We hire out palletizing cells to packing halls and food plants, and our own fitters keep them running.
We need a collaborative palletizing robot cell, with its own infeed conveyor, that stacks cartons on two pallets and can be moved from line to line.

1. Volume: 300 cells a year.
2. Payload 30 kg, gripper included. The carton is 380 × 245 × 228 mm and weighs up to 20 kg.
3. Each pallet is 1000 × 1200 × 140 mm. The cell fills its whole area, up to 2.2 m above the floor. A pallet truck must be able to take either pallet away.
4. Six cartons a minute, averaged over a full pallet, two shifts a day. Cartons are placed within ±3 mm.
5. Our lines hand cartons over lengthways, 580 mm above the floor and not squared up.
6. Floor space 4.2 × 2.8 m, pallets and conveyor included. Floors are uneven by up to 10 mm, and we may not drill anchors.
7. A forklift with forks 120 mm wide and 50 mm thick moves the robot. The whole cell weighs at most 650 kg.
8. Supply: single-phase 230 V, 3300 W at most, and plant air at 7 bar through a 12 mm hose.
9. Protection IP54.
10. People walk up to the cell while it works, so it must stop for them. Neither a stop nor a loss of mains or plant air may let the robot or its carton fall.
11. The tool face follows ISO 9409-1-50-4-M6, because we own other grippers.
12. Our fitters must be able to change a failed motor, brake or drive on site with hand tools, with the robot left standing.

**Design reasoning**

**Reaching every corner of a 2.2 m stack**

1. *Layout.* The pallets stand left and right of a narrow base, and the conveyor stands in front. The farthest carton centre is then 1,367 mm from the turning axis.

2. *Reach 1,800 mm, as 990 + 810.* The wrist axis runs 300 mm above the cups. For a bottom carton it is 766 mm below the shoulder at its lowest working height of 1,434 mm, which makes √(1,357² + 766²) = 1,560 mm. The 1,357 allows for the arm's side offset of 168 mm.

3. *The arm stands on a lifting column, stroke 800 mm.* With a shoulder fixed at 1,334 mm, the column's parked height, the top carton with 50 mm to spare asks for √(1,357² + 1,216²) = 1,820 mm, so it fails. A fixed pedestal 400 mm taller would reach both ends, but J2 and J3 would do all the hoisting and the load on the forklift would be taller. The price of the lift is speed.

4. *Six joints in three sizes, each used twice.* One size throughout would be simpler to stock. Shoulder joints (about 20 kg) at elbow and wrist would add about 740 N m to J2's load, which is beyond its rating. Level stacking uses five axes; a sixth rolls the forearm.

**What each axis carries**

Link masses are estimates. Rated torque is about motor torque × ratio × 0.8, held to 1,090 N m at J1 and J2 to stay within the reducer's limit.

| Axis | Needed | Rated |
|---|---|---|
| J1 | 155 kg m² at full reach, without the motor's rotor | 1,090 N m, so less than 7 rad/s² |
| J2 | (30×1.8 + 8×1.8 + 4×1.4 + 22×0.99 + 8×0.5) × 9.81 = 980 N m | 1,090 |
| J3 | (38×0.81 + 4×0.41) × 9.81 = 318 N m | 460 |
| J4 | 34 kg at 153 mm: 51 N m | 460 |
| J5 | level carton, 1.37 m out with J1 at 120°/s, so 6 m/s²: 9.7 kg m × 6 = 58 N m | 87 |
| J6 | carton of 0.34 kg m² at 20 rad/s²: 7 N m | 87 |
| Lift | 185 kg: 1,815 N | 2,700 N |

5. *Hollow strain wave joints.* Motor, brake, encoders and drive sit behind the reducer and come out under one cap. A catalogue reducer for the shoulder is about 214 mm across and would swell the 188 mm housing to about 228 mm. I therefore order 174, 134 and 98 mm units built round standard gear sets. The fleet must stock these as spares.

6. *Link tubes of 6061, Ø120 × 5 and Ø95 × 5.* At the upper tube's screw row, bored and countersunk, 1,000 N m gives about 26 MPa, or 78 with a notch factor of 3; 6061-T6 endures about 97.

**A lift that does not lean**

7. *Profile rails on milled seats.* The blocks are 146 mm apart in height. Rollers with 0.5 mm of play would move the tool by 0.5/146 × 1,800 = 6 mm. Preloaded size 25 blocks avoid that. Each carries about 1,000/0.146/2 = 3.4 kN.

8. *Ball screw 25 × 10, belt 2:1, 750 W servo.* At 3,000 rpm the column rises at 250 mm/s. The load turns the screw with 2.6 N m. A 12 N m brake on the screw itself holds it even if the belt breaks.

9. *A smooth 240 mm square column.* It leaves 3 mm to the cabinet's hood at every height, and a rubber wiper closes that gap.

**Standing free, yet movable**

10. *Wide feet instead of ballast.* Without the conveyor the cell weighs about 460 kg. The nearest tipping line, taken through the inner feet, is about 0.45 m from the column: 460 × 9.81 × 0.45 = 2,030 N m against about 1,000 N m from the arm.

11. *Fork ways from the side.* The skirts have notches 180 and 197 mm wide, and the frame tubes clear the floor by 72 mm. The pallet rails come off with two M8 screws each. They take the inner feet along, which leaves a tipping line 0.15 m from the column, so the arm must be folded in first; that pose is to be worked out. The conveyor is separate, but its leads run through glands, so it travels alongside or is disconnected.

**Gripping and squaring cartons**

12. *Two vacuum bars with 48 bellows cups.* The 245 mm carton covers four of the six rows. At −0.4 bar, 32 cups × 12.6 cm² × 4 N/cm² = 1,600 N, against 196 N of weight. Restrictors limit the leak through the open cups.

13. *Ten driven Ø50 rollers at 95.25 mm pitch.* That is ten chain pitches, so each loop between two rollers closes with 38 links. A carton lies on at least three rollers. A 350 mm air pusher squares it against the left wall, on a guide rail of its own that spares the cylinder rods.

**Power, air and stopping**

14. *48 V from drive to drive.* Power, 24 V and bus run through the hollow joints. Laid side by side they take 21.5, 18.1 and 15.3 mm in bores of 28, 22 and 16 mm. An energy chain serves the column, and air runs outside in a conduit.

15. *One safety relay.* Stop button, wrist scanner and a light-curtain input open it. It drops the arm's 48 V, the conveyor, all drive torque and the pusher's air. The vacuum valve is open without current.

**Making**

- Joint housings, foot and link ends: sand-cast A356, 300 or 600 of a kind a year. Cored rooms hold the cables; the seats are machined. Shoulder and wrist housings get chills at thick junctions.
- Joint caps: moulded ABS with 1° of draft and no slides.
- Flanges, carriers, shafts: turned, so that bearing seats and pilots run true.
- Vacuum bars: extruded 6063, chamber and slots in one section.
- Base, uprights, column: welded S235. Guide seats are milled after welding and masked from the coat.
- Cabinet, conveyor sides, mounting plates: laser-cut sheet, folded where needed.
- Bought: reducers, motors, brakes, encoders, drives, guides, ball screw, rollers, cups, ejectors, controls.

**Assembly and service**

1. Weld, mill and coat the base, column and shell.
2. Screw the lift's brake to the deck. Join column, guides and uprights on the bench, run the column through its stroke to align them, and bolt them to the deck.
3. Add screw, motor and belt, then the electrics, then the cabinet shell and its panels.
4. Build the arm outward. At each joint: reducer, housing, carrier, motor, brake, encoders, drive, cap.
5. Fit scanner, conduit and gripper; build the conveyor.

For service, remove the cap's four screws and lift the parts out in reverse order. At J6 the scanner comes off first.

**Check against the brief**

1. Volume: the processes suit 300 a year; not costed.
2. Payload: met in continuous torque, with J2 at about 90%. The gripper's parts add up to about 7.5 kg, so a 20 kg carton makes 27.5. A 20 kg carton tipped on its side would ask J5 for about 95 N m, over its 87, so cartons stay level.
3. Pallets: met. Layers of 4 × 3 cartons fill 980 × 1,140 mm; the model shows only nine to a layer. With the column up, the farthest top carton takes √(1,357² + 416²) = 1,419 mm of reach. The nearest bottom carton leans J2 to 98° of its 100°. Both pallets leave sideways.
4. Rate: the top layer takes 5.6 s of lift travel and about 3 s for the rest, so seven a minute; to be tested. Accuracy and two-shift life: to be tested.
5. Handover: met for cartons that arrive within the 567 mm between the left wall and the pusher. The rollers stand at 577 mm and the feet raise them by 3.
6. Floor: met, 3.71 × 2.52 m; the feet level by 11 mm down and 28 up. Standing without anchors is met at rest, but missed in emergency stops. J2's brake has 10 N m: it pulls with 10 × 160 = 1,600 N m, under the 2,030 N m that hold the cell down, and holds 1.6 times the arm's 980. One of 15 N m would stop the arm sooner, but pull with 2,400 N m. Friction in the gear adds to the pull, and so does the arm's thrust at shoulder height. J1 has the same brake: at full reach it slows the arm's 100 kg m by up to 1,600/155 = 10.3 rad/s², which is 1,030 N, or 2,200 N m with the shoulder 2.13 m up. That is over the 2,030, though the outer feet of the pallet rails, left out of that figure, help. With the arm upright, J2's stop adds the same thrust to its own 1,600: 3,800 N m. So the feet must stand wider or the brakes fall in by stages, which is to be worked out before the tests.
7. Moving: the forks fit, with 22 mm above them; the arm's folded pose is open. Mass: met, 550 kg.
8. Supply: to be tested. With the arm at 2,900 W, lift (750), controls (240) and conveyor (120) would bring the sum to 4,010 W. The controller therefore holds the arm to 2,400 W, and to 1,600 W while the lift hoists. That makes 2,760 W and 2,710 W, or about 3,250 W and 3,190 W from the mains at an estimated efficiency of 85%. Air reaches the ejectors at an estimated 5.4 bar; they are rated at 6. If their vacuum is weaker than −0.4 bar there, their 8 mm tubes must be wider.
9. IP54: to be tested. The cabinet's panels close on foam strips squeezed to 2 mm, as sheet on sheet would let splashes in. The two vents, 6 mm holes with a G3 mat behind, still need splash hoods. The shoulder and elbow seam rings might not grip their 1 mm deep grooves by their own pull, so all seam rings are glued in.
10. Stopping for people: missed by the cell alone. The scanner is not safety-rated, so every cell must come with safety-rated scanners that watch each approach. Their range follows from the stopping time, still to be measured, and may cost floor space. After a stop or mains failure, brakes and vacuum hold: met. J1's stop pulls the carton sideways with 20 × 10.3 × 1.8 = 371 N, for which the cups' grip needs a friction of only 0.27. Loss of plant air: missed. The cell stops, but without a reservoir it can drop the carton. The ejectors need one behind a check valve, and the arm must set the carton down before it runs empty; its volume is to be worked out.
11. Tool face: met, with the four screws, the pilot, the dowel and a Ø63 step 7 mm high. Without the step the flange would be Ø91 at its face, and a gripper that centres on the outside would not fit. The step makes the flange 36 mm long; the gripper's stem is 7 mm shorter for it, so the cups stay where they are.
12. Repair: to be tested. A joint's motor, brake and drive come out on the cap's side once the arm is propped. The leads of motor and brake sit in screw terminals on the drive, as soldered ones could not be parted on site. Missed at the lift: its screw brake is free only once the ball screw, which carries the column, is drawn up. The welded hood would be in the way, so it has a sealed lid above the screw, over an opening of 100 × 70 mm that lets the upper bearing through. But the column's 185 kg must be propped meanwhile, and where that prop stands has to be worked out.

The foundry sections the uncooled lug junctions of the first castings.

The model that follows has neither the safety-rated scanners and the air reservoir of point 10 nor the column's prop of point 12, nor what points 6, 7 and 9 still ask for. I hold back its release until they are in.

design.py (build123d, millimetres) builds the pieces and their assembly, and ends with product, the parts list, where each made piece names the folder of its shop programs. Its other words: bodies: what moves as one, the first standing still; joins: how the copies of a body hold; joints: a tree, each at 0 in the pose drawn; stops: copies that meet at the end of a range; couples: gears, screws, belts and cables; cables: drawn only; order: each copy with the way it comes from, and how far; show: about six seconds of the product at work; yearly: how many are made in a year; spec: the ratings, loads, sizes and flows of such a product; drives: what moves each axis; tools: tool points with their payload. Part 1 of 5:

FILE: design.py
"""Portable carton palletizer, 30 kg: a six-axis arm on a lifting column, with cabinet, base, conveyor and vacuum gripper."""

import math
from functools import cache
from types import SimpleNamespace as Sizes

from build123d import *


# ---------------------------------------------------------------- sizes: arm
UPPER_ARM, FOREARM = 990, 810
FOOT_HEIGHT, SEAM_GAP = 101, 1
SWING, LEAN, BEND, TOOL_TURN = -93.2, 25.9, 95.9, 6
PLATE, PCB, BEARING_WIDTH, SPIGOT, UPPER_PILLAR, LEAD_HOLE = 9, 1.6, 7, 3, 12, 6
KEY = Sizes(length=10, width=4, height=2.6, sunk=1.4)  # a low key, for the thin hollow shafts
WAVE_WASHER = Sizes(room=1.5, height=1.9, thick=0.3)  # preloads the motor shaft's bearings
CAP_DRAFT, WELL_FLOOR = 1, 3
SEAL = Sizes(lip=0.15, land=2.5, width=3, depth=1, play=0.6)  # the seam's dust ring: its lip's preload, and its groove; the reducer has its own grease seals
STATOR_PIN = Sizes(d=3, length=8, proud=1.5, z=6)  # takes the motor's torque, so that the stator needs no glue
WINDING, CLAMP_RING = 5, 2.5  # the end winding's height, and the width of the ring that holds the stator down beside it
DOWEL_LENGTH = {4: 12, 5: 14, 6: 16}  # by diameter


def joint_size(**given):
    """One size of joint. Its axis is z, the output at -z, the cap at +z, the branch along +x."""
    j = Sizes(**given)
    j.r = j.d / 2
    j.face_z = -j.seam - SEAM_GAP
    j.gear_z = j.face_z + j.flange
    j.bulkhead_z = j.gear_z + j.gear_length
    j.carrier_z = j.bulkhead_z + j.bulkhead
    j.stator_z = j.carrier_z + j.floor + j.fix.d + 2
    j.plate_z = j.stator_z + j.stator_length + 3
    j.stack_z = j.stator_z + j.stator_length - WINDING
    j.brake_z = j.plate_z + PLATE
    j.reader_z = j.brake_z + j.brake_length + 8
    j.drive_z = j.reader_z + PCB + UPPER_PILLAR
    j.tube_end_z = j.drive_z + 4
    j.nose_z = j.gear_z + 5
    j.bearing_z = (j.carrier_z + j.floor - BEARING_WIDTH, j.plate_z - 2)
    j.key_z = (j.nose_z + 7, j.brake_z + j.brake_length / 2)
    j.skirt_d = j.gear_d + 3
    j.flange_d = j.skirt_d - 2 * SEAL.play
    j.lugs = [(x0 + j.lug_r * math.cos(math.radians(a)), side * j.lug_r * math.sin(math.radians(a)), j.cap - depth, side * a)
              for x0, a, depth in ((0, 28, j.shallow), (-j.bulge, 133, j.deep)) for side in (1, -1)]
    return j


def screws_on(circle, count, d, length):
    return Sizes(circle=circle, count=count, d=d, length=length)


# The first row of each size is its outside
# Rated torque is the motor's, times ratio and 0.8, and within the reducer's limit for average load; peak is the reducer's repeated peak.
# Speed is the top speed. Rated torque lasts until the motor reaches its watts: to 62 degrees a second at the shoulder, 100 at the elbow, 180 at the wrist.
# The reducers are made to order round the standard gear sets. Their crossed rollers bear 4000, 2000 and 700 N m of tilt at rest (ISO 76); J1 is asked for 1530.
# A reducer's screw circles hold three times the rated torque by friction, and each brake at least 1.6 times what weight and payload ask of it, with the gear's losses left out.
# The shoulder's brake is no stronger, to pull less at the cell's footing: 10 N m pull with 1600 N m, and 2030 N m hold the cell down.
# The braked arm's thrust at shoulder height comes on top, so emergency stops are to be tested.
SHOULDER = joint_size(
    name="Shoulder", d=188, bulge=46, seam=120, cap=120, branch=126, step=78, blend=18, crown=20, deep=84, shallow=26, slope=(-92, 28),
    wall=6.5, cap_wall=3, lug_r=85.5, small=4, branch_flange=16, mouth=62, flange=10, dowel=6, bulkhead=10, pilot=96, floor=8,
    gear_d=174, gear_length=48, ring_length=32, spline_d=140, roller=5, flex_d=127, size=50, ratio=160, gear_grams=5600,
    out=screws_on(162, 24, 6, 55), fix=screws_on(114, 16, 8, 30), link=screws_on(80, 8, 8, 30),
    carrier_d=148, stator_d=132, stator_bore=88, stator_length=42, hub=60, watts=1500, motor_torque=8.6, lead=5, stator_grams=1900,
    shaft=45, bearing_d=58, bearing="6809", tube=32, tube_bore=28, brake_d=104, brake_length=26, brake_torque=10, drive_d=150, amps=80,
    rated=1090, peak=1530, speed=120)
ELBOW = joint_size(
    name="Elbow", d=148, bulge=37, seam=113, cap=103, branch=118, step=68, blend=10, crown=16, deep=70, shallow=20, slope=(-68, 24),
    wall=5.5, cap_wall=3, lug_r=66, small=4, branch_flange=14, mouth=56, flange=8, dowel=5, bulkhead=8, pilot=72, floor=7,
    gear_d=134, gear_length=39, ring_length=26, spline_d=110, roller=4, flex_d=100, size=40, ratio=120, gear_grams=2900,
    out=screws_on(124, 20, 5, 45), fix=screws_on(87, 16, 6, 25), link=screws_on(76, 8, 8, 30),
    carrier_d=118, stator_d=102, stator_bore=66, stator_length=38, hub=46, watts=1000, motor_torque=4.8, lead=4, stator_grams=1100,
    shaft=35, bearing_d=47, bearing="6807", tube=25, tube_bore=22, brake_d=84, brake_length=26, brake_torque=8, drive_d=120, amps=50,
    rated=460, peak=800, speed=150)
WRIST = joint_size(
    name="Wrist", d=110, bulge=27, seam=75, cap=97, branch=77, step=42, blend=12, crown=12, deep=60, shallow=21, slope=(-35, 22),
    wall=5, cap_wall=2.5, lug_r=47.5, small=3, branch_flange=12, mouth=44, flange=8, dowel=4, bulkhead=7, pilot=48, floor=7,
    gear_d=98, gear_length=29, ring_length=20, spline_d=75, roller=3, flex_d=64, size=25, ratio=100, gear_grams=1100,
    out=screws_on(89, 12, 4, 35), fix=screws_on(60, 12, 4, 20), link=screws_on(58, 8, 5, 20),
    carrier_d=84, stator_d=70, stator_bore=44, stator_length=28, hub=32, watts=400, motor_torque=1.1, lead=2.5, stator_grams=380,
    shaft=25, bearing_d=37, bearing="6805", tube=18, tube_bore=16, brake_d=62, brake_length=20, brake_torque=1.5, drive_d=84, amps=20,
    rated=87, peak=200, speed=180)
JOINT_SIZES = (SHOULDER, ELBOW, WRIST)

# Link tubes, measured along the link from its first axis, and the tapered ends that carry them
UPPER_TUBE = Sizes(d=120, wall=5, start=268, end=799)
FORE_TUBE = Sizes(d=95, wall=5, start=258, end=685)
LINK_SPIGOT, TUBE_SCREWS, TUBE_SCREW_IN = 36, 6, 12
TUBE_SEAT = Sizes(cut=0.5, depth=LINK_SPIGOT + 2, glue=0.1)  # each end of a tube is faced and bored true; the cut and the glue's gap are a side
ARM_ROOT = Sizes(joint=SHOULDER, tube=UPPER_TUBE, length=UPPER_TUBE.start - SHOULDER.branch, flange=16, driven=False)
ARM_HEAD = Sizes(joint=ELBOW, tube=UPPER_TUBE, length=UPPER_ARM - ELBOW.branch - UPPER_TUBE.end, flange=16, driven=False)
FORE_ROOT = Sizes(joint=ELBOW, tube=FORE_TUBE, length=FORE_TUBE.start + ELBOW.face_z, flange=22, driven=True)
FORE_HEAD = Sizes(joint=WRIST, tube=FORE_TUBE, length=FOREARM - WRIST.branch - FORE_TUBE.end, flange=10, driven=False)
FOOT = Sizes(d=232, flange=12, wall=7, bolts=screws_on(210, 8, 8, 25), pocket=16, boss=(90, 50), boss_out=120, boss_z=40, socket_y=22, plug=95)
BAND_WIDTH, BAND_THICK, CONDUIT, CONDUIT_OFF = 18, 0.8, 25, 36

# ---------------------------------------------------------------- sizes: tool
TOOL_FLANGE = Sizes(rim=12, length=36, d=91, step=(63, 7), circle=50, pilot=31.5, room=12, board_screws=32)  # ISO 9409-1-50-4-M6
TOOL_BOARD = Sizes(hole=(0, -5.5), hole_d=6, plugs=(15, -15.5))  # the scanner's lead comes up through the hole; both plugs lie flat
ADAPTER = Sizes(d=66, length=10)
STEM = Sizes(d=28, length=71, top_d=62, top=8, foot_d=86, foot=9, pilot=20, circle=68)  # solid, so that it closes the tool flange's bore
BRIDGE = Sizes(length=330, width=140, thick=10, screw_x=50)
BAR = Sizes(length=314, width=130, height=48, y=67, slot_y=40, lip=2, screw=(58, 17), port_y=17, blow_y=44, inlet=22, end=12, gasket=1)
CUPS = Sizes(along=8, across=3, pitch=(41, 44), d=40, height=42, hex=7)
G_EIGHTH, G_QUARTER = 9.73, 13.16  # ISO 228 G1/8 and G1/4
SCANNER = Sizes(x=-12, side=52, body=40, head=38, head_d=43, plate=6, lift=34, screws=38)

# ---------------------------------------------------------------- sizes: base, lift and cabinet
DECK = Sizes(width=742, front=-624, back=787, top=132, thick=10)
RAIL = Sizes(side=60, wall=4, play=0.25, start=500, end=1847, foot_in=40, screws=(550, 610), splice=(390, 640))
RAIL_Y, UNDER = DECK.front - RAIL.side / 2, DECK.top - RAIL.side
FRAME_TUBE, BOSS, INNER_FOOT_X, REAR_FOOT_X = (60, 50), (50, 16), 570, 335
STUD = Sizes(bottom=28, top=100, rear_top=DECK.top + 4, hexagon=9, hole=18)  # a foot's stud passes into the tube above its boss: it levels by 11 down and 28 up
RIVET_NUTS = {5: Sizes(d=7, length=11), 8: Sizes(d=11, length=16)}  # flush, for thin walls
SKIRT = [(-624, 74), (-287, 74), (-287, 100), (-107, 100), (-107, 12), (201, 12), (201, 100), (398, 100), (398, 74), (727, 74)]
# The column is one smooth prism, head and all, so that its gap in the hood is 3 mm at every height; all that overhangs it stays 25 mm above the hood
COLUMN = Sizes(side=240, wall=8, bottom=68, top=1112, head_thick=20, stroke=800, gap=3, cable_hole=95, bush=(25, 21, 29))
WIPER = Sizes(thick=2, width=15, lip=0.2)  # closes that gap from below
GUIDE = Sizes(height=36, rail=23, flange=70, blocks=(110, 256), holes=(57, 45), screws=range(105, 1100, 60))  # size 25 profile rail; it runs on past the blocks for the buffers' travel
SEAT = Sizes(depth=2, play=0.04, top=305, corner=10.5)  # milled for rails and blocks; the flanks take the load along the conveyor
SHIM = 1  # peeled at assembly, to bring the ball nut into line with the screw
UPRIGHT = Sizes(width=250, flange=55, wall=8, bottom=62, top=1104, foot=20, foot_width=45, bolt_in=34, bolts=(-95, -45, 45, 95), play=1)
UPRIGHT.length = UPRIGHT.top - UPRIGHT.bottom
TIE = Sizes(thick=20, bars=(30, 50), leg=170, knee=70, screws=(21, 43), rows=(15, 155))  # a bar with two legs, which hold the uprights square against the arm's side moment
BLOCK_X = COLUMN.side / 2 - SEAT.depth
UPRIGHT_X = BLOCK_X + GUIDE.height - SEAT.depth
BALL_SCREW = Sizes(y=UPRIGHT.width / 2 + TIE.thick + 34, lead=10, nut=43, flange=12, buffer=12, buffer_d=40, lock_nut=11, pulley_z=96)
SCREW_BRAKE = Sizes(d=94, length=19, screws=84, disc=74, hub=30)  # on the screw itself, so that the lift is held without the belt
SUPPORT_LENGTH = (26, 35)  # BF20 below, BK20 above
BRAKE_ROOM = DECK.top + SCREW_BRAKE.length + 2
BALL_SCREW.bracket_z = BRAKE_ROOM + SUPPORT_LENGTH[0] + BALL_SCREW.buffer + BALL_SCREW.flange
SUPPORT_Z = (BRAKE_ROOM + SUPPORT_LENGTH[0] / 2, BALL_SCREW.bracket_z + BALL_SCREW.nut + COLUMN.stroke + BALL_SCREW.buffer + SUPPORT_LENGTH[1] / 2)
TIE_BACKS = ((BRAKE_ROOM, 1), (UPRIGHT.top, -1))  # below and above: the height of a tie's straight edge, and the way its legs point
PULLEY = Sizes(d=(88, 44), width=24, hub=10, hub_d=(40, 34))  # HTD 5M, 56 and 28 teeth; 6.9 mm of steel lie between the small one's keyway and its teeth
BELT = Sizes(centres=118, angle=145, slack=10, take_up=3)  # 450-5M; the motor slides in to let it on, and out to tension it
BELT_LINE = Pos(0, BALL_SCREW.y) * Rot(0, 0, BELT.angle)
LIFT_MOTOR = BELT_LINE * Pos(BELT.centres, 0)
MOTOR_PLATE = Sizes(back=-50, front=62, width=132, thick=10, pilot=70.2, screws=(56, 104), shaft=40, jack_gap=5, jack=(12, 40, 20), jack_tap=21.5)
BELT_GUARD = Sizes(front=130, back=282, bottom=76, flange=26, sheet=2, gap=3, screws=[(-130, 296), (0, 296), (130, 296)])
CHAIN = Sizes(d=34, radius=75, y=-170, x=-172, z=(242, 645), screws=40)  # the lift's energy chain: its fixed leg, and the heights of its two ends
SHAFT_KEYS, SHAFT_KEY_LENGTH = {15: (5, 3), 17: (5, 3), 19: (6, 3.5), 20: (6, 3.5)}, 16  # DIN 6885 A, by shaft: width, and depth in the shaft
DECK_EARTH, HEAD_EARTH = (30, 330), (62, -110)  # earth studs
CABLE_ENTRY = Sizes(x=(88, 55), z=190, d=25)  # the cables' two ways into the column
CABINET = Sizes(width=450, front=-335, back=772, top=1110, knee=291, slope=23, sheet=2, round=12, flange=25, border=75, sill=165, gap=3, backing=5, strip=2)  # strip: the foam under the panels, squeezed
CABINET.eave = CABINET.top - (CABINET.back - CABINET.knee) * math.tan(math.radians(CABINET.slope))
CABINET.lips = (CABINET.top - 70, CABINET.eave - 64)
SHELL_SCREWS = [(x, y) for x in (-205, 205) for y in (-200, 230, 620)]
SIDE_SCREWS = [(677, 767), (677, 367), (530, 905), (40, 1015), (-240, 767), (-240, 367), (40, 185), (480, 185)]
FRONT_SCREWS, REAR_SCREWS = ([(x, z) for x in (-183, 183) for z in heights] for heights in ((190, 614, 1017), (190, 503, 816)))
LOCK, SIDE_VENT, REAR_VENT, WINDOW, FAN_SCREWS = (645, 570), (311, 898), (0, 285), (440, 865, 90, 116), 105
SHELL_EARTH, FILTER_MAT = (0, 149), (135, 8)
GLANDS, BEACONS = [(-125, 149), (125, 149), (65, 149)], [(-160, 255), (160, 255)]
SCREEN = Sizes(down=235, size=(390, 250), hole=(350, 210), screws=(370, 200))
LID = Sizes(outside=(-72, 72, 127, 234), hole=(-50, 50, 142, 212), screws=[(x, y) for x in (-62, 62) for y in (152, 222)])  # in the hood; the ball screw is drawn up there with its upper support
STOP_BUTTON, BUTTONS, DATA_SOCKETS = (130, 440), [(40, 440), (-45, 440), (-130, 440)], [(-130, 55), (130, 55)]
PANEL_THREAD = 22
BACK_PLATE = Sizes(x=120, front=270, back=740, bottom=150, top=950, thick=4, rail_y=500, rails=(450, 770), rail_length=400, board=(400, 650))
PLATE_POST = Sizes(side=40, wall=4, length=660, y=(285, 725), screws=(180, 480, 770))  # two posts carry the back plate
AIR_PLATE = Sizes(y=-190, x=(56, 190), top=390, thick=3, foot=40, screws=[(80, -166), (166, -166)], drain=(85, -218))  # in the front bay, away from the electrics
CONTROLLER = Sizes(size=(160, 100), screws=(150, 90), pillar=12)
# name: what it is, place on the back plate (y, z), width, height, depth, grams
DEVICES = {
    "Joint supply": ("switch-mode power supply 230 V to 48 V 62 A 3000 W", (440, 270), 280, 180, 65, 4000),
    "Lift drive": ("servo drive 230 V 750 W, CANopen, safe torque off, brake output", (670, 270), 55, 170, 150, 1300),
    "Mains filter": ("mains filter 250 V 20 A", (560, 650), 50, 110, 45, 450),
    "Lift resistor": ("braking resistor 50 ohm 200 W for the lift drive, with thermal switch", (611, 270), 30, 165, 60, 500),
    "Braking resistor": ("brake chopper 48 V with resistor 300 W", (660, 650), 60, 165, 30, 700)}
# the same on the air plate (x, z)
AIR_DEVICES = {
    "Air regulator": ("filter-regulator G1/4 10 bar with pressure switch and automatic drain", (85, 300), 50, 130, 55, 450),
    "Dump valve": ("3/2 safety exhaust valve 24 V 3 W, G1/4, normally exhausting, with soft start and spool sensor", (135, 300), 40, 90, 50, 380),
    "Pusher valve": ("5/2 solenoid valve 24 V 3 W, G1/8", (172, 300), 24, 80, 40, 130)}
# name: what it is, its copies as (DIN rail, place along it), width, height, depth, grams
RAIL_DEVICES = {
    "Breaker": ("circuit breaker 2-pole 230 V C16", [(0, -143)], 36, 85, 70, 240),
    "Joint breaker": ("circuit breaker 1-pole 48 V DC C63", [(0, -171)], 18, 85, 70, 120),
    "Arm breaker": ("circuit breaker 1-pole 24 V DC B6", [(0, 20)], 18, 85, 70, 120),
    "Control supply": ("DIN rail power supply 230 V to 24 V 10 A 240 W", [(0, -90)], 63, 125, 113, 1000),
    "Safety relay": ("configurable safety relay 24 V, PL e: two-channel inputs for stop button, scanner and light curtain, monitored reset, feedback loop", [(1, 150)], 45, 100, 112, 350),
    "Contactor": ("contactor 24 V coil, 80 A at 48 V DC, with mirror contact", [(1, 90), (1, 32)], 55, 90, 100, 850),
    "Inrush limiter": ("inrush current limiter 48 V DC 80 A", [(1, -20)], 35, 90, 75, 200),
    "Conveyor contactor": ("contactor 24 V coil, 230 V 9 A, 2-pole, with mirror contact", [(0, -44), (0, -24)], 18, 85, 70, 130),
    "Motor relay": ("solid-state relay 24 V in, 230 V 6 A out", [(0, -5)], 12, 90, 75, 90),
    "Terminal row": ("terminal blocks 10 mm2 76 A, with earth terminals and one T2 A fuse terminal", [(0, 118)], 110, 56, 48, 350)}
VALVE, VALVE_HEIGHT, VALVE_PLATE, VALVE_PLATE_SCREWS = (-140, -180), 20, 5, [(-112, -72), (-72, -112)]
VALVE_SPACER = 25  # a finger's room under the valve plate with the column right down
VALVE_PLACE = Pos(*VALVE, COLUMN.top + VALVE_SPACER + VALVE_PLATE)

# ---------------------------------------------------------------- sizes: conveyor, from the middle of its open end
CONVEYOR = Sizes(at=(30, -1700), length=970, bed=430, left=-350, right=372, wall_top=675, sheet=3, lip=40, legs_x=355, legs_y=(85, 913), bolts_x=(-325, 345), bolts_y=(-16, 16), leg=50, leg_bottom=67)
ROLLERS = Sizes(d=50, z=552, first=45, pitch=95.25, count=10, end=285, lanes=(299, 317), sprocket=48, chain=(13.5, 7))  # 06B-1 chain, over its pins (ISO 606)
ROLLERS.hub_end = ROLLERS.lanes[1] + ROLLERS.chain[0] + 3
ROLLER_Y = [ROLLERS.first + k * ROLLERS.pitch for k in range(ROLLERS.count)]
COVER = Sizes(inner=292, top=610, lip=582, length=930, screws=(45, 480, 880))
DRIVE_BOX = Sizes(x=286, y=(ROLLER_Y[3] + ROLLER_Y[4]) / 2, z=358, width=146, height=144, screws=74, guard=244, shaft=46)
PUSHER = Sizes(x=217, y=ROLLER_Y[7] + ROLLERS.pitch / 2, z=388, stroke=350, body=(-630, -220), height=64, plate=(548, 895, 612, 680), rim=28, sheet=3, post=(32, 10), bar=(100, 10))
# One size 25 block (330 N m at rest) takes the pusher's moment, 89 N m at full force, off the cylinder's rods
CARRIAGE = Sizes(legs=(80, 50), wall=8, length=224, block_in=45, rail=460, taps=range(-210, 211, 60), screws=(18, 38))
END_STOP = Sizes(bottom=470, flange=38, screws=(500, 565), eye=(135, 618), rail=(30, 30, 2), eye_depth=24)  # cartons stop at the rail
CROSS_TIE = Sizes(y=(ROLLER_Y[6], CONVEYOR.legs_y[1]), z=470, bar=(16, 40), tapped=16)
SPARE_HOLES = [(20, 505), (20, 535), *[(y, z) for y in (165, 470) for z in (480, 540)]]  # in the right side
BUTTON_BOX = (200, 607)

# ---------------------------------------------------------------- sizes: the work
PALLET, CARTON = (1000, 1200, 140), (380, 245, 228)
PALLETS = [(x, DECK.front + RAIL.play + RAIL.wall + PALLET[1] / 2) for x in (920, -880)]
HOIST, CARRY = 520, 90  # how far a carton is lifted and swung
PICK_LIFT = 100  # at work the column stays a hand's room above the hood; it comes right down only to park
STACKS = [((428, -607), (True, False, False)), ((-1285, -545), (True, False, True, False, True))]  # corner, and which layers are mirrored

# ---------------------------------------------------------------- sketches and features that many pieces share
UP, DOWN = (Align.CENTER, Align.CENTER, Align.MIN), (Align.CENTER, Align.CENTER, Align.MAX)
PITCH = {2.5: 0.45, 3: 0.5, 4: 0.7, 5: 0.8, 6: 1, 8: 1.25, 10: 1.5, 16: 2, G_EIGHTH: 0.907, G_QUARTER: 1.337}
CLEAR = {2.5: 2.9, 3: 3.4, 4: 4.5, 5: 5.5, 6: 6.6, 8: 9, 10: 11}
DRILL_POINT = math.tan(math.radians(20))


def outline(points, plane=Plane.XY):
    """A closed outline; a third number rounds that corner."""
    with BuildSketch(plane) as sketch:
        Polygon(*[p[:2] for p in points], align=None)
        for x, y, radius in (p for p in points if len(p) == 3):
            fillet(sketch.vertices().sort_by_distance((x, y, 0))[0], radius)
    return sketch.sketch


def section(points, edge=0.5):
    """Half the section of a round piece, as (radius, z), with lead-in chamfers on its square outside corners."""
    turn = math.copysign(1, sum(a[0] * b[1] - a[1] * b[0] for a, b in zip(points, points[1:] + points[:1])))
    corners = []
    for before, p, after in zip(points[-1:] + points, points, points[1:] + points[:1]):
        a, b = (Vector(q[0] - p[0], q[1] - p[1]) for q in (before, after))
        square = abs(a.normalized().dot(b.normalized())) < 0.01 and a.cross(b).Z * turn < 0
        if edge and square and len(p) == 2 and p[0] > 0 and min(a.length, b.length) > 2.2 * edge:
            corners += [(p[0] + v.normalized().X * edge, p[1] + v.normalized().Y * edge) for v in (a, b)]
        else:
            corners.append(p)
    return outline(corners, Plane.XZ)


def ring_section(bore, d, z0, z1, edge=0):
    return section([(bore / 2, z0), (d / 2, z0), (d / 2, z1), (bore / 2, z1)], edge)


def folded(points, thick, radius, plane):
    """The section of a folded sheet: points run along one face, and the metal lies to their left."""
    line = [Vector(*p) for p in points]
    ways = [(b - a).normalized() for a, b in zip(line, line[1:])]
    near, far = [], []
    for p, a, b in zip(line, ways[:1] + ways, ways + ways[-1:]):
        q = p + Vector(-a.Y - b.Y, a.X + b.X) * thick / (1 + a.dot(b))
        turn = a.cross(b).Z
        near.append((p.X, p.Y, radius + thick * (turn > 0)) if abs(turn) > 1e-6 else (p.X, p.Y))
        far.append((q.X, q.Y, radius + thick * (turn < 0)) if abs(turn) > 1e-6 else (q.X, q.Y))
    return outline(near + far[::-1], plane)


def box_section(width, height, wall):
    with BuildSketch() as sketch:
        RectangleRounded(width, height, 2 * wall)
        RectangleRounded(width - 2 * wall, height - 2 * wall, wall, mode=Mode.SUBTRACT)
    return sketch.sketch


def around(circle, count, z=0, start=None):
    """Places on a bolt circle; the first lies half a step off +x unless start says otherwise."""
    start = 180 / count if start is None else start
    return [Rot(0, 0, start + 360 * k / count) * Pos(circle / 2, 0, z) for k in range(count)]


def corners(width, height):
    return [(x * width / 2, y * height / 2) for x in (-1, 1) for y in (-1, 1)]


def facing(origin, z_dir, x_dir=None):
    return Location(Plane(origin=origin, z_dir=z_dir, x_dir=x_dir))


FLIP = Rot(180, 0, 0)


def drill(places, d, depth):
    """Plain holes, or tapped holes right through, down from each place."""
    with Locations(*places):
        Cylinder(d / 2, depth, align=DOWN, mode=Mode.SUBTRACT)


def blind(places, d, depth, tapped=True):
    """Blind holes that end in the drill's point; under a thread the core hole runs on for three pitches."""
    core, bottom = (round(d - PITCH[d], 1) / 2, -depth - 3 * PITCH[d]) if tapped else (d / 2, -depth)
    steps = [(d / 2, -depth), (core, -depth)] if tapped else []
    with BuildPart() as hole:
        revolve(section([(0, 0), (d / 2, 0), *steps, (core, bottom), (0, bottom - core * DRILL_POINT)], 0), Axis.Z)
    with Locations(*places):
        add(hole.part, mode=Mode.SUBTRACT)


def block(x, y, z, mode=Mode.ADD):
    """A box between two values of x, y and z."""
    with Locations((sum(x) / 2, sum(y) / 2, sum(z) / 2)):
        Box(abs(x[1] - x[0]), abs(y[1] - y[0]), abs(z[1] - z[0]), mode=mode)


def thread(d, place, depth, male=False, pitch=None):
    return {"male": male, "d": d, "pitch": pitch or PITCH[d], "from": list(place.position), "to": list((place * Pos(0, 0, -depth)).position)}


# ---------------------------------------------------------------- joint housings and caps
def oval(radius, bulge, z):
    with BuildSketch(Plane.XY.offset(z)) as sketch:
        with Locations((-bulge / 2, 0)):
            SlotCenterToCenter(bulge, 2 * radius)
    return sketch.sketch


def half_oval(radius, bulge, z):
    with BuildSketch(Plane.XY.offset(z)) as sketch:
        with BuildLine():
            Polyline((-bulge, radius), (0, radius), (0, -radius), (-bulge, -radius))
            ThreePointArc((-bulge, -radius), (-bulge - radius, 0), (-bulge, radius))
        make_face()
    return sketch.sketch


STEP_CURVE = [(0, 0), (0.03, 0.13), (0.12, 0.25), (0.3, 0.36), (0.5, 0.46), (0.7, 0.57), (0.88, 0.71), (0.97, 0.86), (1, 1)]  # out, up


def tee(j, inside=False):
    """The skin of a joint, or the room inside it: a round neck that swells to an oval, and a branch blended into it."""
    wall = j.wall * inside
    r, branch, rise = j.r - wall, j.branch - j.branch_flange * inside, 0.6 * j.bulge
    low = -j.step - rise / 2 + wall
    with BuildPart() as front:
        with Locations((0, 0, -j.seam)):
            Cylinder(r, j.seam + j.cap, rotation=(0, 0, 180), align=UP)
        with Locations(Plane.YZ):
            Cone(r - 4, r, branch, rotation=(0, 0, 90), align=UP)
        fillet(front.edges().filter_by(GeomType.BSPLINE), 4 if inside else j.blend)
        split(bisect_by=Plane.YZ)
    with BuildPart() as body:
        extrude(half_oval(r, 0.5, -j.seam), j.seam + low)
        loft([half_oval(r, 0.5 + (j.bulge - 0.5) * out, low + rise * up) for out, up in STEP_CURVE])
        extrude(half_oval(r, j.bulge, low + rise), j.cap - low - rise)
        add(front.part)
    return body.part


def over_rim(j):
    """All that lies above the rim, which is deep at the bulge and slopes up toward the branch."""
    far, deep, shallow = 2 * j.d, j.cap - j.deep, j.cap - j.shallow
    with BuildPart() as space:
        extrude(outline([(-far, deep), (j.slope[0], deep), (j.slope[1], shallow), (far, shallow), (far, far), (-far, far)], Plane.XZ), far, both=True)
    return space.part


def lug_outline(j, lug, radius, z):
    x, y, _, angle = lug
    with BuildSketch(Plane.XY.offset(z)) as sketch:
        with Locations(Pos(x, y) * Rot(0, 0, angle) * Pos(6, 0)):
            SlotCenterToCenter(12, 2 * radius)
    return sketch.sketch


@cache
def housing_room(name):
    """The cored room behind the bulkhead, with the lugs for the cap standing in it."""
    j = next(size for size in JOINT_SIZES if size.name == name)
    with BuildPart() as room:
        add(tee(j, inside=True))
        with Locations((0, 0, j.carrier_z - 1.5)):
            Cylinder(j.r + 1, j.d, align=DOWN, mode=Mode.SUBTRACT)
        with Locations((0, 0, j.carrier_z)):
            Cylinder(pad_diameter(j) / 2, 3, align=DOWN, mode=Mode.SUBTRACT)
        for lug in j.lugs:
            extrude(lug_outline(j, lug, j.small + 1.5, lug[2] - 14), 40, mode=Mode.SUBTRACT)
    return room.part


def pad_diameter(j):
    return j.fix.circle + 2 * j.fix.d + 4


def dowel_place(j, z=0):
    return Pos(j.out.circle / 2, 0, z)


def branch_face(j):
    return facing((j.branch, 0, 0), (1, 0, 0), (0, 0, 1))


def housing(j):
    with BuildPart() as part:
        add(tee(j))
        add(housing_room(j.name), mode=Mode.SUBTRACT)
        add(over_rim(j), mode=Mode.SUBTRACT)
        # Skirt round the reducer, and the pilot that reducer and carrier share
        revolve(section([(0, -j.seam), (j.skirt_d / 2 + 0.5, -j.seam), (j.skirt_d / 2, 0.5 - j.seam), (j.skirt_d / 2, j.bulkhead_z),
                         (j.pilot / 2 + 0.5, j.bulkhead_z), (j.pilot / 2, j.bulkhead_z + 0.5), (j.pilot / 2, j.carrier_z - 0.5), (j.pilot / 2 + 0.5, j.carrier_z), (0, j.carrier_z)], 0), Axis.Z, mode=Mode.SUBTRACT)
        drill(around(j.fix.circle, j.fix.count, j.carrier_z), CLEAR[j.fix.d], j.bulkhead)
        # The branch takes either the next joint's output or a link end
        face, deep = branch_face(j), j.branch_flange + 1
        revolve(face * section([(0, 0), (j.mouth / 2 + 0.5, 0), (j.mouth / 2, -0.5), (j.mouth / 2, -deep), (0, -deep)], 0), Axis.X, mode=Mode.SUBTRACT)
        for screws in (j.out, j.link):
            drill([face * p for p in around(screws.circle, screws.count)], screws.d, deep)
        drill([face * dowel_place(j)], j.dowel, deep)
        blind([lug[:3] for lug in j.lugs], j.small, 8)
    return part.part


def cap_body(j, inside=False):
    """The cap's drafted outside, or the room under it less the four screw bosses."""
    wall = j.cap_wall * inside
    with BuildPart() as body:
        extrude(oval(j.r - wall, j.bulge, j.cap - j.deep), j.deep - wall, taper=CAP_DRAFT)
        fillet(body.edges().group_by(Axis.Z)[-1], j.crown - wall)
        for lug in j.lugs if inside else []:
            extrude(lug_outline(j, lug, well_radius(j) + 1.6, lug[2] - 1), j.deep + 1, taper=-CAP_DRAFT, mode=Mode.SUBTRACT)
    return body.part


def well_radius(j):
    return 0.75 * j.small + 1


def cap_wells(j):
    """The cones that the screws sit in, with their holes."""
    wells = []
    for x, y, z, _ in j.lugs:
        hole, depth = CLEAR[j.small] / 2, j.cap - z + 1
        with BuildPart() as well:
            revolve(section([(0, 0), (hole, 0), (hole, WELL_FLOOR), (well_radius(j), WELL_FLOOR),
                             (well_radius(j) + depth * math.tan(math.radians(CAP_DRAFT)), depth), (0, depth)], 0), Axis.Z)
        wells.append(Pos(x, y, z) * well.part)
    return wells


def cap(j):
    # Its rim closes on a formed-in-place bead of sealant, which is left out
    with BuildPart() as part:
        add(cap_body(j))
        add(cap_body(j, inside=True), mode=Mode.SUBTRACT)
        add(over_rim(j), mode=Mode.INTERSECT)
        add(cap_wells(j), mode=Mode.SUBTRACT)
    return part.part


# ---------------------------------------------------------------- inside a joint: turned pieces, all in the joint's frame
def output_flange(j):
    r, groove = j.flange_d / 2, j.face_z + SEAL.land
    with BuildPart() as part:
        revolve(section([(j.tube / 2, j.face_z - 4), (j.mouth / 2 - 0.02, j.face_z - 4), (j.mouth / 2 - 0.02, j.face_z), (r, j.face_z),
                         (r, groove), (r - SEAL.depth, groove), (r - SEAL.depth, groove + SEAL.width), (r, groove + SEAL.width),
                         (r, j.gear_z), (j.mouth / 2 - 0.02, j.gear_z), (j.mouth / 2 - 0.02, j.gear_z + 2), (j.tube / 2, j.gear_z + 2)]), Axis.Z)
        drill(around(j.out.circle, j.out.count, j.gear_z), CLEAR[j.out.d], j.flange)
        drill([dowel_place(j, j.gear_z)], j.dowel, j.flange)
    return part.part


def cable_tube(j):
    """Turns with the output; its first step is pressed into the output flange."""
    seat, r = j.tube / 2 + 0.02, j.tube / 2 + 0.5
    with BuildPart() as part:
        revolve(section([(j.tube_bore / 2, j.face_z - 4), (seat, j.face_z - 4), (seat, j.gear_z + 2), (r, j.gear_z + 2),
                         (r, j.tube_end_z), (j.tube_bore / 2, j.tube_end_z)], 0.3), Axis.Z)
    return part.part


def pillar_circle(j):
    return (j.carrier_d + j.stator_d) / 2


def brake_places(j, z):
    return around(j.brake_d - 2 * j.small - 2, 3, z)


LEAD_ANGLE = 14
LEAD_TURNS = [Rot(0, 0, k * LEAD_ANGLE) for k in (-1, 0, 1)]


def lead_holes(j):
    """Where the motor's three phases leave the carrier."""
    return [turn * facing((-j.carrier_d / 2, 0, j.plate_z - 6), (-1, 0, 0)) for turn in LEAD_TURNS]


def stator_pin(j, radius):
    return facing((0, radius, j.stator_z + STATOR_PIN.z), (0, 1, 0))


def carrier(j):
    """Stator and front bearing are a sliding fit in it, so that both come out again and bare the reducer's screws."""
    seat, floor_top = j.bearing_d / 2 + 0.01, j.carrier_z + j.floor
    with BuildPart() as part:
        revolve(section([(seat - 2, j.carrier_z - SPIGOT), (j.pilot / 2 - 0.02, j.carrier_z - SPIGOT), (j.pilot / 2 - 0.02, j.carrier_z),
                         (j.carrier_d / 2, j.carrier_z), (j.carrier_d / 2, j.plate_z), (j.stator_d / 2 + 0.02, j.plate_z), (j.stator_d / 2 + 0.02, j.stator_z),
                         (j.stator_d / 2 - 1, j.stator_z), (j.stator_d / 2 - 1, floor_top), (seat, floor_top), (seat, j.bearing_z[0]), (seat - 2, j.bearing_z[0])]), Axis.Z)
        drill(around(j.fix.circle, j.fix.count, floor_top), CLEAR[j.fix.d], j.floor)
        blind(around(pillar_circle(j), 4, j.plate_z), j.small, 9)
        drill(lead_holes(j), LEAD_HOLE, 12)
        drill([stator_pin(j, j.carrier_d / 2)], STATOR_PIN.d, 10)
    return part.part


def lead_notch(j):
    """Half the width of the gap that the clamp ring leaves for the motor's leads."""
    return math.ceil(j.stator_d / 2 * math.sin(math.radians(LEAD_ANGLE))) + 4


def bearing_plate(j):
    """Its ring holds the stator down. The rear bearing slides in it, against a wave washer."""
    seat, low, r = j.bearing_d / 2 + 0.01, j.bearing_z[1], j.stator_d / 2
    shoulder = low + BEARING_WIDTH + WAVE_WASHER.room
    with BuildPart() as part:
        revolve(section([(seat, low), (r - CLAMP_RING, low), (r - CLAMP_RING, j.stack_z), (r, j.stack_z), (r, j.plate_z), (j.carrier_d / 2, j.plate_z), (j.carrier_d / 2, j.brake_z),
                         (seat - 2, j.brake_z), (seat - 2, shoulder), (seat, shoulder)]), Axis.Z)
        block((-j.d, 0), (-lead_notch(j), lead_notch(j)), (j.stack_z, low), Mode.SUBTRACT)
        drill(around(pillar_circle(j), 4, j.brake_z), CLEAR[j.small], PLATE)
        drill(brake_places(j, j.brake_z), j.small, PLATE + 2)
    return part.part


def key_places(j):
    return [facing((j.shaft / 2 - KEY.sunk, 0, z), (1, 0, 0), (0, 0, 1)) for z in j.key_z]


def motor_shaft(j):
    r, bore, end = j.shaft / 2 + 0.006, j.tube / 2 + 1, j.reader_z - 2  # k5 in the bearings
    front, rear, collar = j.bearing_z[0] + BEARING_WIDTH, j.bearing_z[1], j.stator_z + j.stator_length - 4
    with BuildPart() as part:
        revolve(section([(bore, j.nose_z), (r, j.nose_z), (r, front), (r + 1.5, front), (r + 1.5, front + 2), (j.hub / 2 - 0.02, front + 2), (j.hub / 2 - 0.02, collar),
                         (j.hub / 2 + 1, collar), (j.hub / 2 + 1, rear - 2), (r + 1.5, rear - 2), (r + 1.5, rear), (r, rear), (r, end), (bore, end)], 0.4), Axis.Z)
        with BuildSketch(*key_places(j)):
            SlotOverall(KEY.length, KEY.width)
        extrude(amount=3, mode=Mode.SUBTRACT)
    return part.part


# ---------------------------------------------------------------- inside a joint: bought units
def make_ring(bore, d, z0, z1, edge=0):
    with BuildPart() as part:
        revolve(ring_section(bore, d, z0, z1, edge), Axis.Z)
    return part.part


def gear_cover_z(j):
    return j.bulkhead_z - 2 * j.fix.d - 1


def race(radius, z, ball):
    """A row of balls or crossed rollers, as a ridge on the inner ring or as its groove in the outer one, from below upward."""
    return [(radius, z - 0.7 * ball), (radius + 0.7 * ball, z), (radius, z + 0.7 * ball)]


def input_race(j, play=0):
    """The wave generator's own deep-groove bearing, in the reducer's cover. It takes the gear's thrust either way: 610 N at the shoulder's peak."""
    return race(j.shaft / 2 + 5 + play, (gear_cover_z(j) + j.bulkhead_z) / 2, j.roller)


def make_flexspline(j):
    """The reducer's output: hat-shaped flexspline and outer ring of the crossed roller bearing."""
    z, flex, split = j.gear_z, j.flex_d / 2, j.spline_d / 2 + 0.05
    with BuildPart() as part:
        revolve(section([(j.mouth / 2, z + 0.5), (j.mouth / 2 + 0.5, z), (j.gear_d / 2, z), (j.gear_d / 2, z + j.ring_length), (split, z + j.ring_length),
                         *race(split, z + 10, j.roller)[::-1], (split, z + 2.5), (flex, z + 2.5),
                         (flex, gear_cover_z(j) - 0.5), (flex - 1, gear_cover_z(j) - 0.5), (flex - 1, z + 2.5), (j.mouth / 2, z + 2.5)], 0), Axis.Z)
        drill(around(j.out.circle, j.out.count, z + j.ring_length), CLEAR[j.out.d], j.ring_length)
    return part.part


def make_circular_spline(j):
    """The reducer's fixed part: toothed ring and inner race, with the cover that is screwed to the bulkhead and carries the wave generator."""
    z, r, groove = j.gear_z, j.spline_d / 2, input_race(j, 0.05)
    with BuildPart() as part:
        revolve(section([(j.flex_d / 2 + 0.2, z + 3), (r, z + 3), *race(r, z + 10, j.roller), (r, j.bulkhead_z), (j.pilot / 2 - 0.02, j.bulkhead_z),
                         (j.pilot / 2 - 0.02, j.bulkhead_z + SPIGOT), (groove[0][0], j.bulkhead_z + SPIGOT), *groove[::-1], (groove[0][0], gear_cover_z(j)),
                         (j.flex_d / 2 + 0.2, gear_cover_z(j))], 0), Axis.Z)
        drill(around(j.fix.circle, j.fix.count, j.bulkhead_z), j.fix.d, 2 * j.fix.d)
    return part.part


def keyway(j, z0, z1):
    block((0, j.shaft / 2 + KEY.height - KEY.sunk + 0.2), (-KEY.width / 2, KEY.width / 2), (z0, z1), Mode.SUBTRACT)


def make_wave_generator(j):
    """Its hub runs in the cover's bearing, and takes the motor shaft's nose and key before the magnets reach the stator."""
    low, cam, top, bore, ridge = j.gear_z + 4, gear_cover_z(j) - 1, j.bulkhead_z + SPIGOT, j.shaft / 2 + 0.025, input_race(j)
    hub, half = ridge[0][0], KEY.width / 2
    with BuildPart() as part:
        revolve(section([(bore, low), (hub, low), (hub, cam - 9), (j.flex_d / 2 - 1.05, cam - 9), (j.flex_d / 2 - 1.05, cam), (hub, cam), *ridge,
                         (hub, top), (bore + 1, top), (bore, top - 1)], 0), Axis.Z)
        keyway(j, j.gear_z, top)
        extrude(outline([(-half, top - 3), (half, top - 3), (half + 1, top), (-half - 1, top)], Plane.YZ), j.shaft / 2 + KEY.height - KEY.sunk + 0.2, dir=(1, 0, 0), mode=Mode.SUBTRACT)
    return part.part


def make_stator(j):
    """Laminated stack with its end windings, and a slot for the pin; it goes in with heat paste."""
    z0, z1, r0, r1, pin = j.stator_z, j.stator_z + j.stator_length, j.stator_bore / 2, j.stator_d / 2, STATOR_PIN
    with BuildPart() as part:
        revolve(section([(r0 + 1, z0), (r1 - 0.4, z0), (r1, z0 + 0.4), (r1, j.stack_z), (r1 - 3, j.stack_z), (r1 - 3, z1, 2), (r0 + 1, z1, 2), (r0 + 1, j.stack_z), (r0, j.stack_z),
                         (r0, z0 + 4), (r0 + 1, z0 + 4)], 0), Axis.Z)
        block((-pin.d / 2 - 0.02, pin.d / 2 + 0.02), (r1 - pin.proud - 0.2, r1), (z0, z0 + pin.z + pin.d), Mode.SUBTRACT)
    return part.part


def make_magnet_ring(j):
    return make_ring(j.hub, j.stator_bore - 1, j.stator_z + 4, j.stator_z + j.stator_length - 4, 0.5)


def make_bearing_ring(j, inner):
    """The balls are drawn as a ridge on the inner ring."""
    track, seat = (j.shaft / 2 + 1.9, j.shaft / 2) if inner else (j.shaft / 2 + 1.95, j.bearing_d / 2)
    middle = BEARING_WIDTH / 2
    with BuildPart() as part:
        revolve(section([(seat, 0), (track, 0), *race(track, middle, 2), (track, BEARING_WIDTH), (seat, BEARING_WIDTH)], 0.3), Axis.Z)
    return part.part


def make_wave_washer(j):
    """Drawn 0.2 mm into bearing and plate."""
    w, r = WAVE_WASHER, j.bearing_d / 2 - 0.3
    middle, rise = j.bearing_z[1] + BEARING_WIDTH + w.room / 2, (w.height - w.thick) / 2
    crests = [(k * (r - 1) / 2, middle + rise * (-1) ** k) for k in range(-3, 4)]
    with BuildPart() as part:
        revolve(ring_section(j.shaft + 5, 2 * r, middle - w.height, middle + w.height), Axis.Z)
        extrude(outline([(x, z - w.thick / 2) for x, z in crests] + [(x, z + w.thick / 2) for x, z in crests[::-1]], Plane.XZ), r + 1, both=True, mode=Mode.INTERSECT)
    return part.part


def make_key(length, width, height):
    with BuildPart() as part:
        with BuildSketch():
            SlotOverall(length, width)
        extrude(amount=height)
    return part.part


def make_brake(j):
    """Coil, springs, armature and cover plate, round the friction disc."""
    z0, z1, hole, disc = j.brake_z, j.brake_z + j.brake_length, j.shaft / 2 + 5, j.brake_d / 2 - 2 * j.small - 1
    with BuildPart() as part:
        revolve(section([(hole, z0), (j.brake_d / 2, z0), (j.brake_d / 2, z1), (hole, z1), (hole, z1 - 2), (disc, z1 - 2), (disc, z1 - 6), (hole, z1 - 6)], 0), Axis.Z)
        drill(brake_places(j, z1), CLEAR[j.small], j.brake_length)
    return part.part


def make_brake_disc(j):
    z0, z1, hub, disc = j.brake_z + 3, j.brake_z + j.brake_length, j.shaft / 2 + 4, j.brake_d / 2 - 2 * j.small - 2
    with BuildPart() as part:
        revolve(section([(j.shaft / 2 + 0.025, z0), (hub, z0), (hub, z1 - 5.85), (disc, z1 - 5.85), (disc, z1 - 2.15), (j.shaft / 2 + 0.025, z1 - 2.15)], 0), Axis.Z)
        keyway(j, z0, z1)
    return part.part


def make_motor_encoder_ring(j):
    """Both encoder rings are set with medium-strength retaining compound, and pull off again."""
    return make_ring(j.shaft + 0.06, j.shaft + 16, j.reader_z - 6, j.reader_z - 2)


def make_output_encoder_ring(j):
    return make_ring(j.tube + 1.04, j.shaft + 16, j.reader_z + PCB + 2, j.reader_z + PCB + 6)


def board_disc(j, z):
    """A round board on the four pillars, with a flat toward the branch where the cables pass."""
    with BuildSketch(Plane.XY.offset(z)) as sketch:
        Circle(j.drive_d / 2)
        Circle(j.tube / 2 + 2, mode=Mode.SUBTRACT)
        with Locations((j.drive_d * 0.9, 0)):
            Rectangle(j.drive_d, j.drive_d, mode=Mode.SUBTRACT)
        with Locations(*around(pillar_circle(j), 4)):
            Circle(CLEAR[j.small] / 2, mode=Mode.SUBTRACT)
    return sketch.sketch


def make_encoder_reader(j):
    """Its bush steadies the cable tube's free end, and two opposed heads cancel what run-out is left."""
    with BuildPart() as part:
        extrude(board_disc(j, j.reader_z), PCB)
        revolve(ring_section(j.tube + 1.08, j.tube + 6, j.reader_z - 1.2, j.reader_z + PCB + 1.2, 0.3), Axis.Z)
        with Locations(*around(j.shaft + 10, 2, j.reader_z + PCB / 2, start=0)):
            Box(6, 6, PCB + 2.4)
        block((-7, 7), (j.drive_d / 2 - 8, j.drive_d / 2 - 2), (j.reader_z + PCB, j.reader_z + PCB + 5))
    return part.part


def make_joint_drive(j):
    """Ring-shaped servo drive: six transistors below; two capacitors, the processor, keyed sockets and a row of screw terminals above."""
    top, r = j.drive_z + PCB, j.drive_d / 2
    with BuildPart() as part:
        extrude(board_disc(j, j.drive_z), PCB)
        with Locations(*[Rot(0, 0, 150 + 12 * k) * Pos(r - 6, 0, j.drive_z) for k in range(6)]):
            Box(7, 5, 2.3, align=DOWN)
        with BuildSketch(Plane.XY.offset(top)):  # terminals for the leads of motor and brake
            Circle(r - 1)
            Circle(r - 9, mode=Mode.SUBTRACT)
            with Locations((-r, 0)):
                Rectangle(r, 0.7 * r, mode=Mode.INTERSECT)
        extrude(amount=9)
        with Locations(*[Rot(0, 0, a) * Pos(0.6 * r, 0, top) for a in (140, 220)]):
            Cylinder(5, 11, align=UP)
        with Locations((-0.52 * r, 0, top)):
            Box(10, 10, 1.5, align=UP)
        with Locations(*[(0, side * 0.7 * r, top) for side in (-1, 1)]):
            Box(22, 10, 9, align=UP)
    return part.part


def make_fuse():
    """Blade fuse in its holder."""
    with BuildPart() as part:
        Box(6, 16, 7, align=UP)
        Box(4, 11, 12, align=UP)
    return part.part

def make_pillar(d, length, stud):
    """Hexagon pillar with a stud below and a tapped hole above."""
    with BuildPart() as part:
        with BuildSketch():
            RegularPolygon({3: 5.5, 4: 7}[d] / 2, 6, major_radius=False)
        extrude(amount=length)
        Cylinder(d / 2, stud, align=DOWN)
        drill([(0, 0, length)], d, 8)
    return part.part


def make_seam_seal(j):
    """Moulded 3 % under size, and glued into the output flange's groove; only the lip, drawn unbent, wipes the skirt."""
    root, tip, z = j.flange_d / 2 - SEAL.depth, j.skirt_d / 2 + SEAL.lip, j.face_z + SEAL.land
    with BuildPart() as part:
        revolve(section([(root, z), (root + 0.6, z), (root + 0.6, z + 2), (tip, z + 0.3), (tip, z + 0.9), (root + SEAL.depth, z + SEAL.width), (root, z + SEAL.width)], 0), Axis.Z)
    return part.part


def make_grommet(j):
    """Edge guard on the end of the cable tube."""
    z, r = j.tube_end_z, j.tube / 2 + 0.5
    with BuildPart() as part:
        revolve(section([(0.975 * r, z - 2), (r + 1.2, z - 2), (r + 1.2, z + 2, 0.9), (j.tube_bore / 2, z + 2, 0.9), (j.tube_bore / 2, z), (0.975 * r, z)], 0), Axis.Z)
    return part.part


# ---------------------------------------------------------------- foot and links
def foot_body(inside=False):
    top, waist = FOOT_HEIGHT, SHOULDER.r
    if inside:
        points = [(0, 0), (waist - 3, 0), (waist - 3, 14), (waist - FOOT.wall, 50), (waist - FOOT.wall, top - SHOULDER.branch_flange, 3), (0, top - SHOULDER.branch_flange)]
    else:
        points = [(0, 0), (FOOT.d / 2, 0), (FOOT.d / 2, 8, 4), (waist, 62, 90), (waist, top), (0, top)]
    with BuildPart() as body:
        revolve(section(points, 0), Axis.Z)
        if not inside:
            extrude(foot_boss(60), FOOT.boss_out - 60)
    return body.part


def foot_boss(x):
    y, z = FOOT.boss[0] / 2, FOOT.boss[1] / 2
    return outline([(-y, 2 - z, 8), (0, -z), (y, 2 - z, 8), (y, z - 2, 8), (0, z), (-y, z - 2, 8)], Plane.YZ.offset(x).shift_origin((x, 0, FOOT.boss_z)))


def foot_room():
    with BuildPart() as room:
        add(foot_body(inside=True))
        block((60, FOOT.boss_out - 8), (8 - FOOT.boss[0] / 2, FOOT.boss[0] / 2 - 8), (FOOT.boss_z - 16, FOOT.boss_z + 16))
    return room.part


FOOT_SOCKETS = [facing((FOOT.boss_out, side * FOOT.socket_y, FOOT.boss_z), (1, 0, 0)) for side in (1, -1)]
FOOT_BOLTS = [p for p in around(FOOT.bolts.circle, FOOT.bolts.count, start=0)[1:]]
FOOT_DOWELS = [Rot(0, 0, a) * Pos(FOOT.bolts.circle / 2, 0, 0) for a in (112.5, 247.5)]
FOOT_SLOT = Sizes(at=FOOT_DOWELS[1].position, play=1.5, depth=9)  # the second dowel's hole is drawn out toward the first, so that both go in


def make_foot():
    j = SHOULDER
    with BuildPart() as part:
        add(foot_body())
        add(foot_room(), mode=Mode.SUBTRACT)
        revolve(section([(0, FOOT_HEIGHT), (j.mouth / 2 + 0.5, FOOT_HEIGHT), (j.mouth / 2, FOOT_HEIGHT - 0.5), (j.mouth / 2, 60), (0, 60)], 0), Axis.Z, mode=Mode.SUBTRACT)
        drill(around(j.out.circle, j.out.count, FOOT_HEIGHT), j.out.d, j.branch_flange + 1)
        drill([dowel_place(j, FOOT_HEIGHT)], j.dowel, j.branch_flange + 1)
        drill([Pos(0, 0, 80) * p for p in FOOT_BOLTS], FOOT.pocket, 80 - FOOT.flange)
        drill([Pos(0, 0, FOOT.flange) * p for p in FOOT_BOLTS], CLEAR[FOOT.bolts.d], FOOT.flange)
        blind([p * FLIP for p in FOOT_DOWELS], 6, 10, tapped=False)
        with BuildSketch():
            with Locations(FOOT_SLOT.at):
                SlotCenterToCenter(FOOT_SLOT.play, 6, rotation=90)
        extrude(amount=FOOT_SLOT.depth, mode=Mode.SUBTRACT)
        drill(FOOT_SOCKETS, PANEL_THREAD, 9)
    return part.part


def tube_seat(tube):
    return tube.d / 2 - tube.wall + TUBE_SEAT.cut


def link_end_outside(end):
    """From the pilot that enters the joint, over the taper, to the spigot for the tube."""
    j, r, n = end.joint, end.tube.d / 2, end.length
    seat, straight = tube_seat(end.tube) - TUBE_SEAT.glue, 0.2 * n
    pilot = [(j.mouth / 2, 0)] if end.driven else [(j.mouth / 2 - 6, -4), (j.mouth / 2 - 0.02, -4), (j.mouth / 2 - 0.02, 0)]
    return [*pilot, (j.r, 0), (j.r, straight, 60), (r + 0.5, n - 0.15 * n, 60), (r + 0.5, n), (seat, n), (seat, n + LINK_SPIGOT)]


def link_end_inside(end):
    """The cored room, from the spigot's mouth down to the flange."""
    j, n, bore = end.joint, end.length, end.tube.d / 2 - end.tube.wall - 7
    return [(bore, n + LINK_SPIGOT), (bore, n - 0.15 * n - 2), (j.r - 7, max(0.2 * n, end.flange + 5)), (j.r - 7, end.flange, 2)]


def tube_screw_places(tube, z):
    """Countersunk screws round a tube; the bands cover them."""
    return [Rot(0, 0, 360 * k / TUBE_SCREWS) * facing((tube.d / 2 - 0.4, 0, z), (1, 0, 0)) for k in range(TUBE_SCREWS)]


def link_dowel_depth(j):
    return DOWEL_LENGTH[j.dowel] / 2 + 1.5


def link_end(end):
    j, outside = end.joint, link_end_outside(end)
    with BuildPart() as part:
        revolve(section([*outside, *link_end_inside(end), (outside[0][0], end.flange)], 0), Axis.Z)
        for z in (outside[0][1], end.length + LINK_SPIGOT):
            circles = part.edges().filter_by(GeomType.CIRCLE).filter_by_position(Axis.Z, z - 0.01, z + 0.01).sort_by(SortBy.RADIUS)
            chamfer(circles[0 if z == 0 else -1], 0.5)
        if end.driven:
            blind([FLIP * p for p in around(j.out.circle, j.out.count)], j.out.d, 13)
        else:
            drill(around(j.link.circle, j.link.count, end.flange), CLEAR[j.link.d], end.flange)
        blind([FLIP * dowel_place(j)], j.dowel, link_dowel_depth(j), tapped=False)
        drill(tube_screw_places(end.tube, end.length + TUBE_SCREW_IN), 5, 14)
    return part.part


def link_tube(tube):
    length = tube.end - tube.start
    places = [p for z in (TUBE_SCREW_IN, length - TUBE_SCREW_IN) for p in tube_screw_places(tube, z)]
    r, seat, deep = tube.d / 2, tube_seat(tube), TUBE_SEAT.depth
    mouth = [(r - tube.wall, deep), (seat, deep - 1), (seat, 0.5), (seat + 0.5, 0), (r, 0)]
    with BuildPart() as part:
        revolve(section(mouth + [(x, length - z) for x, z in mouth[::-1]], 0), Axis.Z)
        drill(places, CLEAR[5], tube.wall + 2)
        with Locations(*[p * Pos(0, 0, 0.4) for p in places]):
            Cone(2.5, 6, 3.5, align=DOWN, mode=Mode.SUBTRACT)
    return part.part


def make_band(tube):
    with BuildPart() as part:
        revolve(ring_section(tube.d, tube.d + 2 * BAND_THICK, -BAND_WIDTH / 2, BAND_WIDTH / 2), Axis.Z)
    return part.part


def make_conduit_holder(tube):
    r = tube.d / 2
    with BuildPart() as part:
        with BuildSketch():
            with Locations((r + CONDUIT_OFF, 0)):
                Circle(CONDUIT / 2 + 4)
                Rectangle(8, CONDUIT + 24)
            with Locations((r + 10, 0)):
                Rectangle(24, 18)
            with Locations((r + CONDUIT_OFF, 0)):
                Circle(CONDUIT / 2 + 0.5, mode=Mode.SUBTRACT)
            Circle(r + BAND_THICK, mode=Mode.SUBTRACT)
        extrude(amount=10, both=True)
    return part.part


# ---------------------------------------------------------------- tool flange, scanner and gripper
TOOL_SOCKET = facing((0, -TOOL_FLANGE.d / 2, -TOOL_FLANGE.rim - 9), (0, -1, 0))
TOOL_BOARD_SCREWS = [Pos(side * TOOL_FLANGE.board_screws / 2, 0, 0) for side in (-1, 1)]


def make_tool_flange():
    t, j = TOOL_FLANGE, WRIST
    with BuildPart() as part:
        revolve(section([(j.mouth / 2, 0), (j.r, 0), (j.r, -t.rim), (t.d / 2, -t.rim), (t.d / 2, t.step[1] - t.length), (t.step[0] / 2, t.step[1] - t.length), (t.step[0] / 2, -t.length), (t.pilot / 2, -t.length), (t.pilot / 2, 6 - t.length),
                         (10, 6 - t.length), (10, -t.room), (j.mouth / 2, -t.room)]), Axis.Z)
        blind(around(j.out.circle, j.out.count), j.out.d, 8.2)
        blind([dowel_place(j)], j.dowel, 8, tapped=False)
        blind([Pos(0, 0, -t.room) * p for p in TOOL_BOARD_SCREWS], 2.5, 6)
        blind([FLIP * p for p in around(t.circle, 4, t.length)], 6, 9)
        blind([FLIP * Pos(t.circle / 2, 0, t.length)], 6, 7, tapped=False)
        drill([TOOL_SOCKET], 8, 8)
        drill([TOOL_SOCKET], 6.8, t.d / 2 - 5)
    return part.part


def make_tool_board():
    with BuildPart() as part:
        with BuildSketch():
            Circle(WRIST.mouth / 2 - 1)
            with Locations(*TOOL_BOARD_SCREWS):
                Circle(1.35, mode=Mode.SUBTRACT)
            with Locations(TOOL_BOARD.hole):
                Circle(TOOL_BOARD.hole_d / 2, mode=Mode.SUBTRACT)
        extrude(amount=PCB)
    return part.part


def make_adapter():
    a, pilot = ADAPTER, TOOL_FLANGE.pilot / 2 - 0.02
    with BuildPart() as part:
        revolve(section([(STEM.pilot / 2, 4), (pilot, 4), (pilot, 0), (a.d / 2, 0), (a.d / 2, -a.length), (STEM.pilot / 2, -a.length)]), Axis.Z)
        drill(around(TOOL_FLANGE.circle, 4), CLEAR[6], a.length)
        drill([(TOOL_FLANGE.circle / 2, 0, 0)], 6, a.length)
    return part.part


def make_stem():
    s, pilot = STEM, STEM.pilot / 2 - 0.02
    with BuildPart() as part:
        revolve(section([(0, 3), (pilot, 3), (pilot, 0), (s.top_d / 2, 0), (s.top_d / 2, -s.top), (s.d / 2, -s.top, 1.5), (s.d / 2, s.foot - s.length, 1.5),
                         (s.foot_d / 2, s.foot - s.length), (s.foot_d / 2, -s.length), (pilot, -s.length), (pilot, -s.length - 3), (0, -s.length - 3)]), Axis.Z)
        drill(around(TOOL_FLANGE.circle, 4), CLEAR[6], s.length)  # the lower four let the key through
        drill(around(s.circle, 4, s.foot - s.length, start=0), CLEAR[6], s.foot)
    return part.part


BRIDGE_SCREWS = [(x, side * BAR.y + slot) for x in (-BRIDGE.screw_x, BRIDGE.screw_x) for side in (-1, 1) for slot in (-BAR.slot_y, BAR.slot_y)]


def make_bridge_plate():
    with BuildPart() as part:
        with BuildSketch():
            RectangleRounded(BRIDGE.width, BRIDGE.length, 6)
        extrude(amount=-BRIDGE.thick)
        drill([(0, 0)], STEM.pilot, BRIDGE.thick)
        chamfer(part.edges().filter_by(GeomType.CIRCLE).group_by(Axis.Z)[-1].sort_by(SortBy.RADIUS)[-1], 0.5)
        drill(around(STEM.circle, 4, start=0), 6, BRIDGE.thick)
        drill(BRIDGE_SCREWS, CLEAR[6], BRIDGE.thick)
    return part.part


def bar_profile():
    """The extrusion's outside and its vacuum chamber, as (y, z): two slots on top and one in each side."""
    y, z, s, lip = BAR.width / 2, BAR.height / 2, BAR.slot_y, BAR.height / 2 - BAR.lip
    side = [(y - 1, -z), (y, 1 - z), (y, -4), (y - 2, -4), (y - 2, -6), (y - 6, -6), (y - 6, 6), (y - 2, 6), (y - 2, 4), (y, 4), (y, z - 3), (y - 3, z),
            (s + 3.3, z), (s + 3.3, lip), (s + 6.5, lip), (s + 6.5, z - 9), (s - 6.5, z - 9), (s - 6.5, lip), (s - 3.3, lip), (s - 3.3, z)]
    chamber = [(y - 13, 6 - z), (y - 13, -10), (y - 9, -9), (y - 9, 9), (y - 13, 12), (s - 10, 12), (s - 10, z - 3)]
    return [half + [(-u, v) for u, v in half[::-1]] for half in (side, chamber)]


CUP_PLACES = [Pos((i - (CUPS.along - 1) / 2) * CUPS.pitch[0], (k - (CUPS.across - 1) / 2) * CUPS.pitch[1], -BAR.height / 2) for i in range(CUPS.along) for k in range(CUPS.across)]
END_SCREWS = corners(2 * BAR.screw[0], 2 * BAR.screw[1])
BAR_ENDS = [facing((side * BAR.length / 2, 0, 0), (side, 0, 0), (0, side, 0)) for side in (1, -1)]


def make_vacuum_bar():
    outside, chamber = bar_profile()
    with BuildPart() as part:
        extrude(outline(outside, Plane.YZ), BAR.length / 2, both=True)
        extrude(outline(chamber, Plane.YZ), BAR.length / 2, both=True, mode=Mode.SUBTRACT)
        drill([p * FLIP for p in CUP_PLACES], G_EIGHTH, 7)
        blind([end * Pos(*p) for end in BAR_ENDS for p in END_SCREWS], 5, 13)
    return part.part
